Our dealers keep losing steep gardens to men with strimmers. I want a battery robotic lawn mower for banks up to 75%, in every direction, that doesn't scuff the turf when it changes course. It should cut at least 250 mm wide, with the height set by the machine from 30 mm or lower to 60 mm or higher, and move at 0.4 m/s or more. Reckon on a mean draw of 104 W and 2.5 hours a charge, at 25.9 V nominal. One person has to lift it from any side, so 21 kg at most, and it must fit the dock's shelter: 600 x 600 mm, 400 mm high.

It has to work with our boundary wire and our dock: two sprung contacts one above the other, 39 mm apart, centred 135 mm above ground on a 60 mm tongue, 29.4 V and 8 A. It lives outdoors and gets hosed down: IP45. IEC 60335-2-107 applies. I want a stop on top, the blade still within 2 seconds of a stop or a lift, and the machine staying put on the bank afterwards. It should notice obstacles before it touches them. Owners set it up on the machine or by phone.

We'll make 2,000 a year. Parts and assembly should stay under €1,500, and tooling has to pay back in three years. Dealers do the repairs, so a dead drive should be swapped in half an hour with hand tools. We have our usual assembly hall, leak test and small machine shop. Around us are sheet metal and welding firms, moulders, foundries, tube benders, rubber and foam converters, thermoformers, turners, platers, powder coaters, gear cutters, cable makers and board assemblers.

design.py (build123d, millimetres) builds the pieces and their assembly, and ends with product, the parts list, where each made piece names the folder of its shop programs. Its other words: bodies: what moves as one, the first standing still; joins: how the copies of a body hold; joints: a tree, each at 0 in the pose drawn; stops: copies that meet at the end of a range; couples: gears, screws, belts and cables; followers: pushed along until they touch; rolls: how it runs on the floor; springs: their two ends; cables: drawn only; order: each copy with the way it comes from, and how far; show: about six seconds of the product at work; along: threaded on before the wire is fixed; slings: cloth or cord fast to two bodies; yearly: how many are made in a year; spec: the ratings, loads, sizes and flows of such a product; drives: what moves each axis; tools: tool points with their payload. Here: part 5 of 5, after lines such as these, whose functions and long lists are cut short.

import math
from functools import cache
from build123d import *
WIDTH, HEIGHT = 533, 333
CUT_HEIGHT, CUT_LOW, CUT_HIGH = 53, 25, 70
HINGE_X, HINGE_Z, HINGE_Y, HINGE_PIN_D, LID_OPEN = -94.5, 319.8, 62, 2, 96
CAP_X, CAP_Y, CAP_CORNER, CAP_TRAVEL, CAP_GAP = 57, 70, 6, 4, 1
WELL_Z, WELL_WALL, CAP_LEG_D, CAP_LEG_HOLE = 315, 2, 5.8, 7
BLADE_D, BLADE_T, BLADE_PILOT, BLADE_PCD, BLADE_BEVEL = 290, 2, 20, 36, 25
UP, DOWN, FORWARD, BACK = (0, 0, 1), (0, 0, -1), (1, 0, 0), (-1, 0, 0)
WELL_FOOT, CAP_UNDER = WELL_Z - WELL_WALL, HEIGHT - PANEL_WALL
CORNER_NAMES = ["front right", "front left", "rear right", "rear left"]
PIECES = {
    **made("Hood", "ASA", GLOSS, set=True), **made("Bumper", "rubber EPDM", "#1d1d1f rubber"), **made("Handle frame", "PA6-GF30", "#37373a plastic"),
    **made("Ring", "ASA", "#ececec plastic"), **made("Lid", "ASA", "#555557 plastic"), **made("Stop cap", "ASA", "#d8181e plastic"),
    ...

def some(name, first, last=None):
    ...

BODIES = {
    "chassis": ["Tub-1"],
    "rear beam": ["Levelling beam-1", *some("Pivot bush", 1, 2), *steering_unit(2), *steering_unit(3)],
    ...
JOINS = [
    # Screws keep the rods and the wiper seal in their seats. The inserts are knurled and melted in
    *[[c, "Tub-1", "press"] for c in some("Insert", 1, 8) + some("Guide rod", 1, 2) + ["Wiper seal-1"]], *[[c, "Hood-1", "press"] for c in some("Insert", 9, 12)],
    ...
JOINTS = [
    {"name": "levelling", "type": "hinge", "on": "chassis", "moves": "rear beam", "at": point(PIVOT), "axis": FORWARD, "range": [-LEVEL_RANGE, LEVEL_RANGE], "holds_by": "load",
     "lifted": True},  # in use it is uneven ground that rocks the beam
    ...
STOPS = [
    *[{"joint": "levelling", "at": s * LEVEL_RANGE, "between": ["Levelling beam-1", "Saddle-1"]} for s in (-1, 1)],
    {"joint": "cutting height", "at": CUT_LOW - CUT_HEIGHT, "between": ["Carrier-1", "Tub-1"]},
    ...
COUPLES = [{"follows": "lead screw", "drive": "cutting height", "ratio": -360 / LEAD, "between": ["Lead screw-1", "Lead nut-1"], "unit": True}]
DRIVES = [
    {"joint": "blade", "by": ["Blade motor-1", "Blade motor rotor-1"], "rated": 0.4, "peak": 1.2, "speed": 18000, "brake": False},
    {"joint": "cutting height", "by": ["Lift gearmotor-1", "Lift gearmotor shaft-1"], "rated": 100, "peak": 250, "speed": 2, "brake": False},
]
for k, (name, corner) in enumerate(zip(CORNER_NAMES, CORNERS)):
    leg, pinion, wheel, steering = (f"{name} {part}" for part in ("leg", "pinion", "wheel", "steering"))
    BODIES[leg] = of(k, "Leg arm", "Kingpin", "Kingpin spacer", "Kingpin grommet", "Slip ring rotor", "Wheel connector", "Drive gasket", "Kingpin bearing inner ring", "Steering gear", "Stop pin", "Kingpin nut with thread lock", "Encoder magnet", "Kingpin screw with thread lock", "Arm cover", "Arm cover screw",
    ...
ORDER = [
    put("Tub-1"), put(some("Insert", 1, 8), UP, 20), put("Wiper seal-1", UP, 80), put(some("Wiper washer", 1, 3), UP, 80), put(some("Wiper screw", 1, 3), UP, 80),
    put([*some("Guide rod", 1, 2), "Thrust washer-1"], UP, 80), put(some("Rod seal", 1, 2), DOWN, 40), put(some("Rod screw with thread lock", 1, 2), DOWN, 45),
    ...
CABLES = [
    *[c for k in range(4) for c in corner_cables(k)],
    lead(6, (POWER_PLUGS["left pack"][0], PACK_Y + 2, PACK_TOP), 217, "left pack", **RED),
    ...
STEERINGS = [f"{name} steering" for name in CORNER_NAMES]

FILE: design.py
product = {
    "name": "Robotic lawn mower with four steered wheels",
    "yearly": 2000,
    "pieces": PIECES,
    "bodies": BODIES,
    "joins": JOINS,
    "joints": JOINTS,
    "stops": STOPS,
    "couples": COUPLES,
    "followers": [{"joint": "stop plunger", "between": ["Stop switch plunger-1", "Stop cap-1"], "toward": -1}],
    "drives": DRIVES,
    "tools": [{"on": "Blade-1", "at": [BLADE_D / 2 - 5, 0, CUT_HEIGHT], "payload_kg": 0}],
    "springs": [{"copy": "Stop spring-1", "from": ["lid", [0, 0, WELL_Z]], "to": ["stop cap", [0, 0, CAP_UNDER]]}],
    "slings": [[strap, "shell", "lid"] for strap in some("Lid strap", 1, 2)],
    "rolls": {"along": FORWARD, "wheels": [[f"{name} wheel", f"Tyre-{k + 1}"] for k, name in enumerate(CORNER_NAMES)]},
    "cables": CABLES,
    "order": ORDER,
    "show": [
        {"move": {"cutting height": CUT_LOW - CUT_HEIGHT, "blade": 720}, "seconds": 1},
        {"move": {"roll": 350, "blade": 2160}, "seconds": 1.5, "steady": True},
        {"move": {**dict.fromkeys(STEERINGS, 90), "blade": 2880}, "seconds": 1},
        {"move": {**dict(zip(STEERINGS, (45, -45, -45, 45))), "cutting height": CUT_HIGH - CUT_HEIGHT, "blade": 3600}, "seconds": 1},
        {"move": {**dict.fromkeys(STEERINGS, 0), "blade": 4320}, "seconds": 0.6},
        {"move": {"roll": 0, "cutting height": 0, "blade": 5400}, "seconds": 1.2},
        {"move": {"stop": CAP_TRAVEL}, "seconds": 0.2},
        {"move": {"stop": 0, "lid": LID_OPEN - 10}, "seconds": 0.7},
        {"move": {"lid": 0}, "seconds": 0.5},
    ],
    "spec": {"size": [WIDTH, WIDTH, HEIGHT], "grams": 18500, "volts": 25.9, "watts": 104, "run_hours": 2.5, "ip": 45, "use": "outdoor"},
}
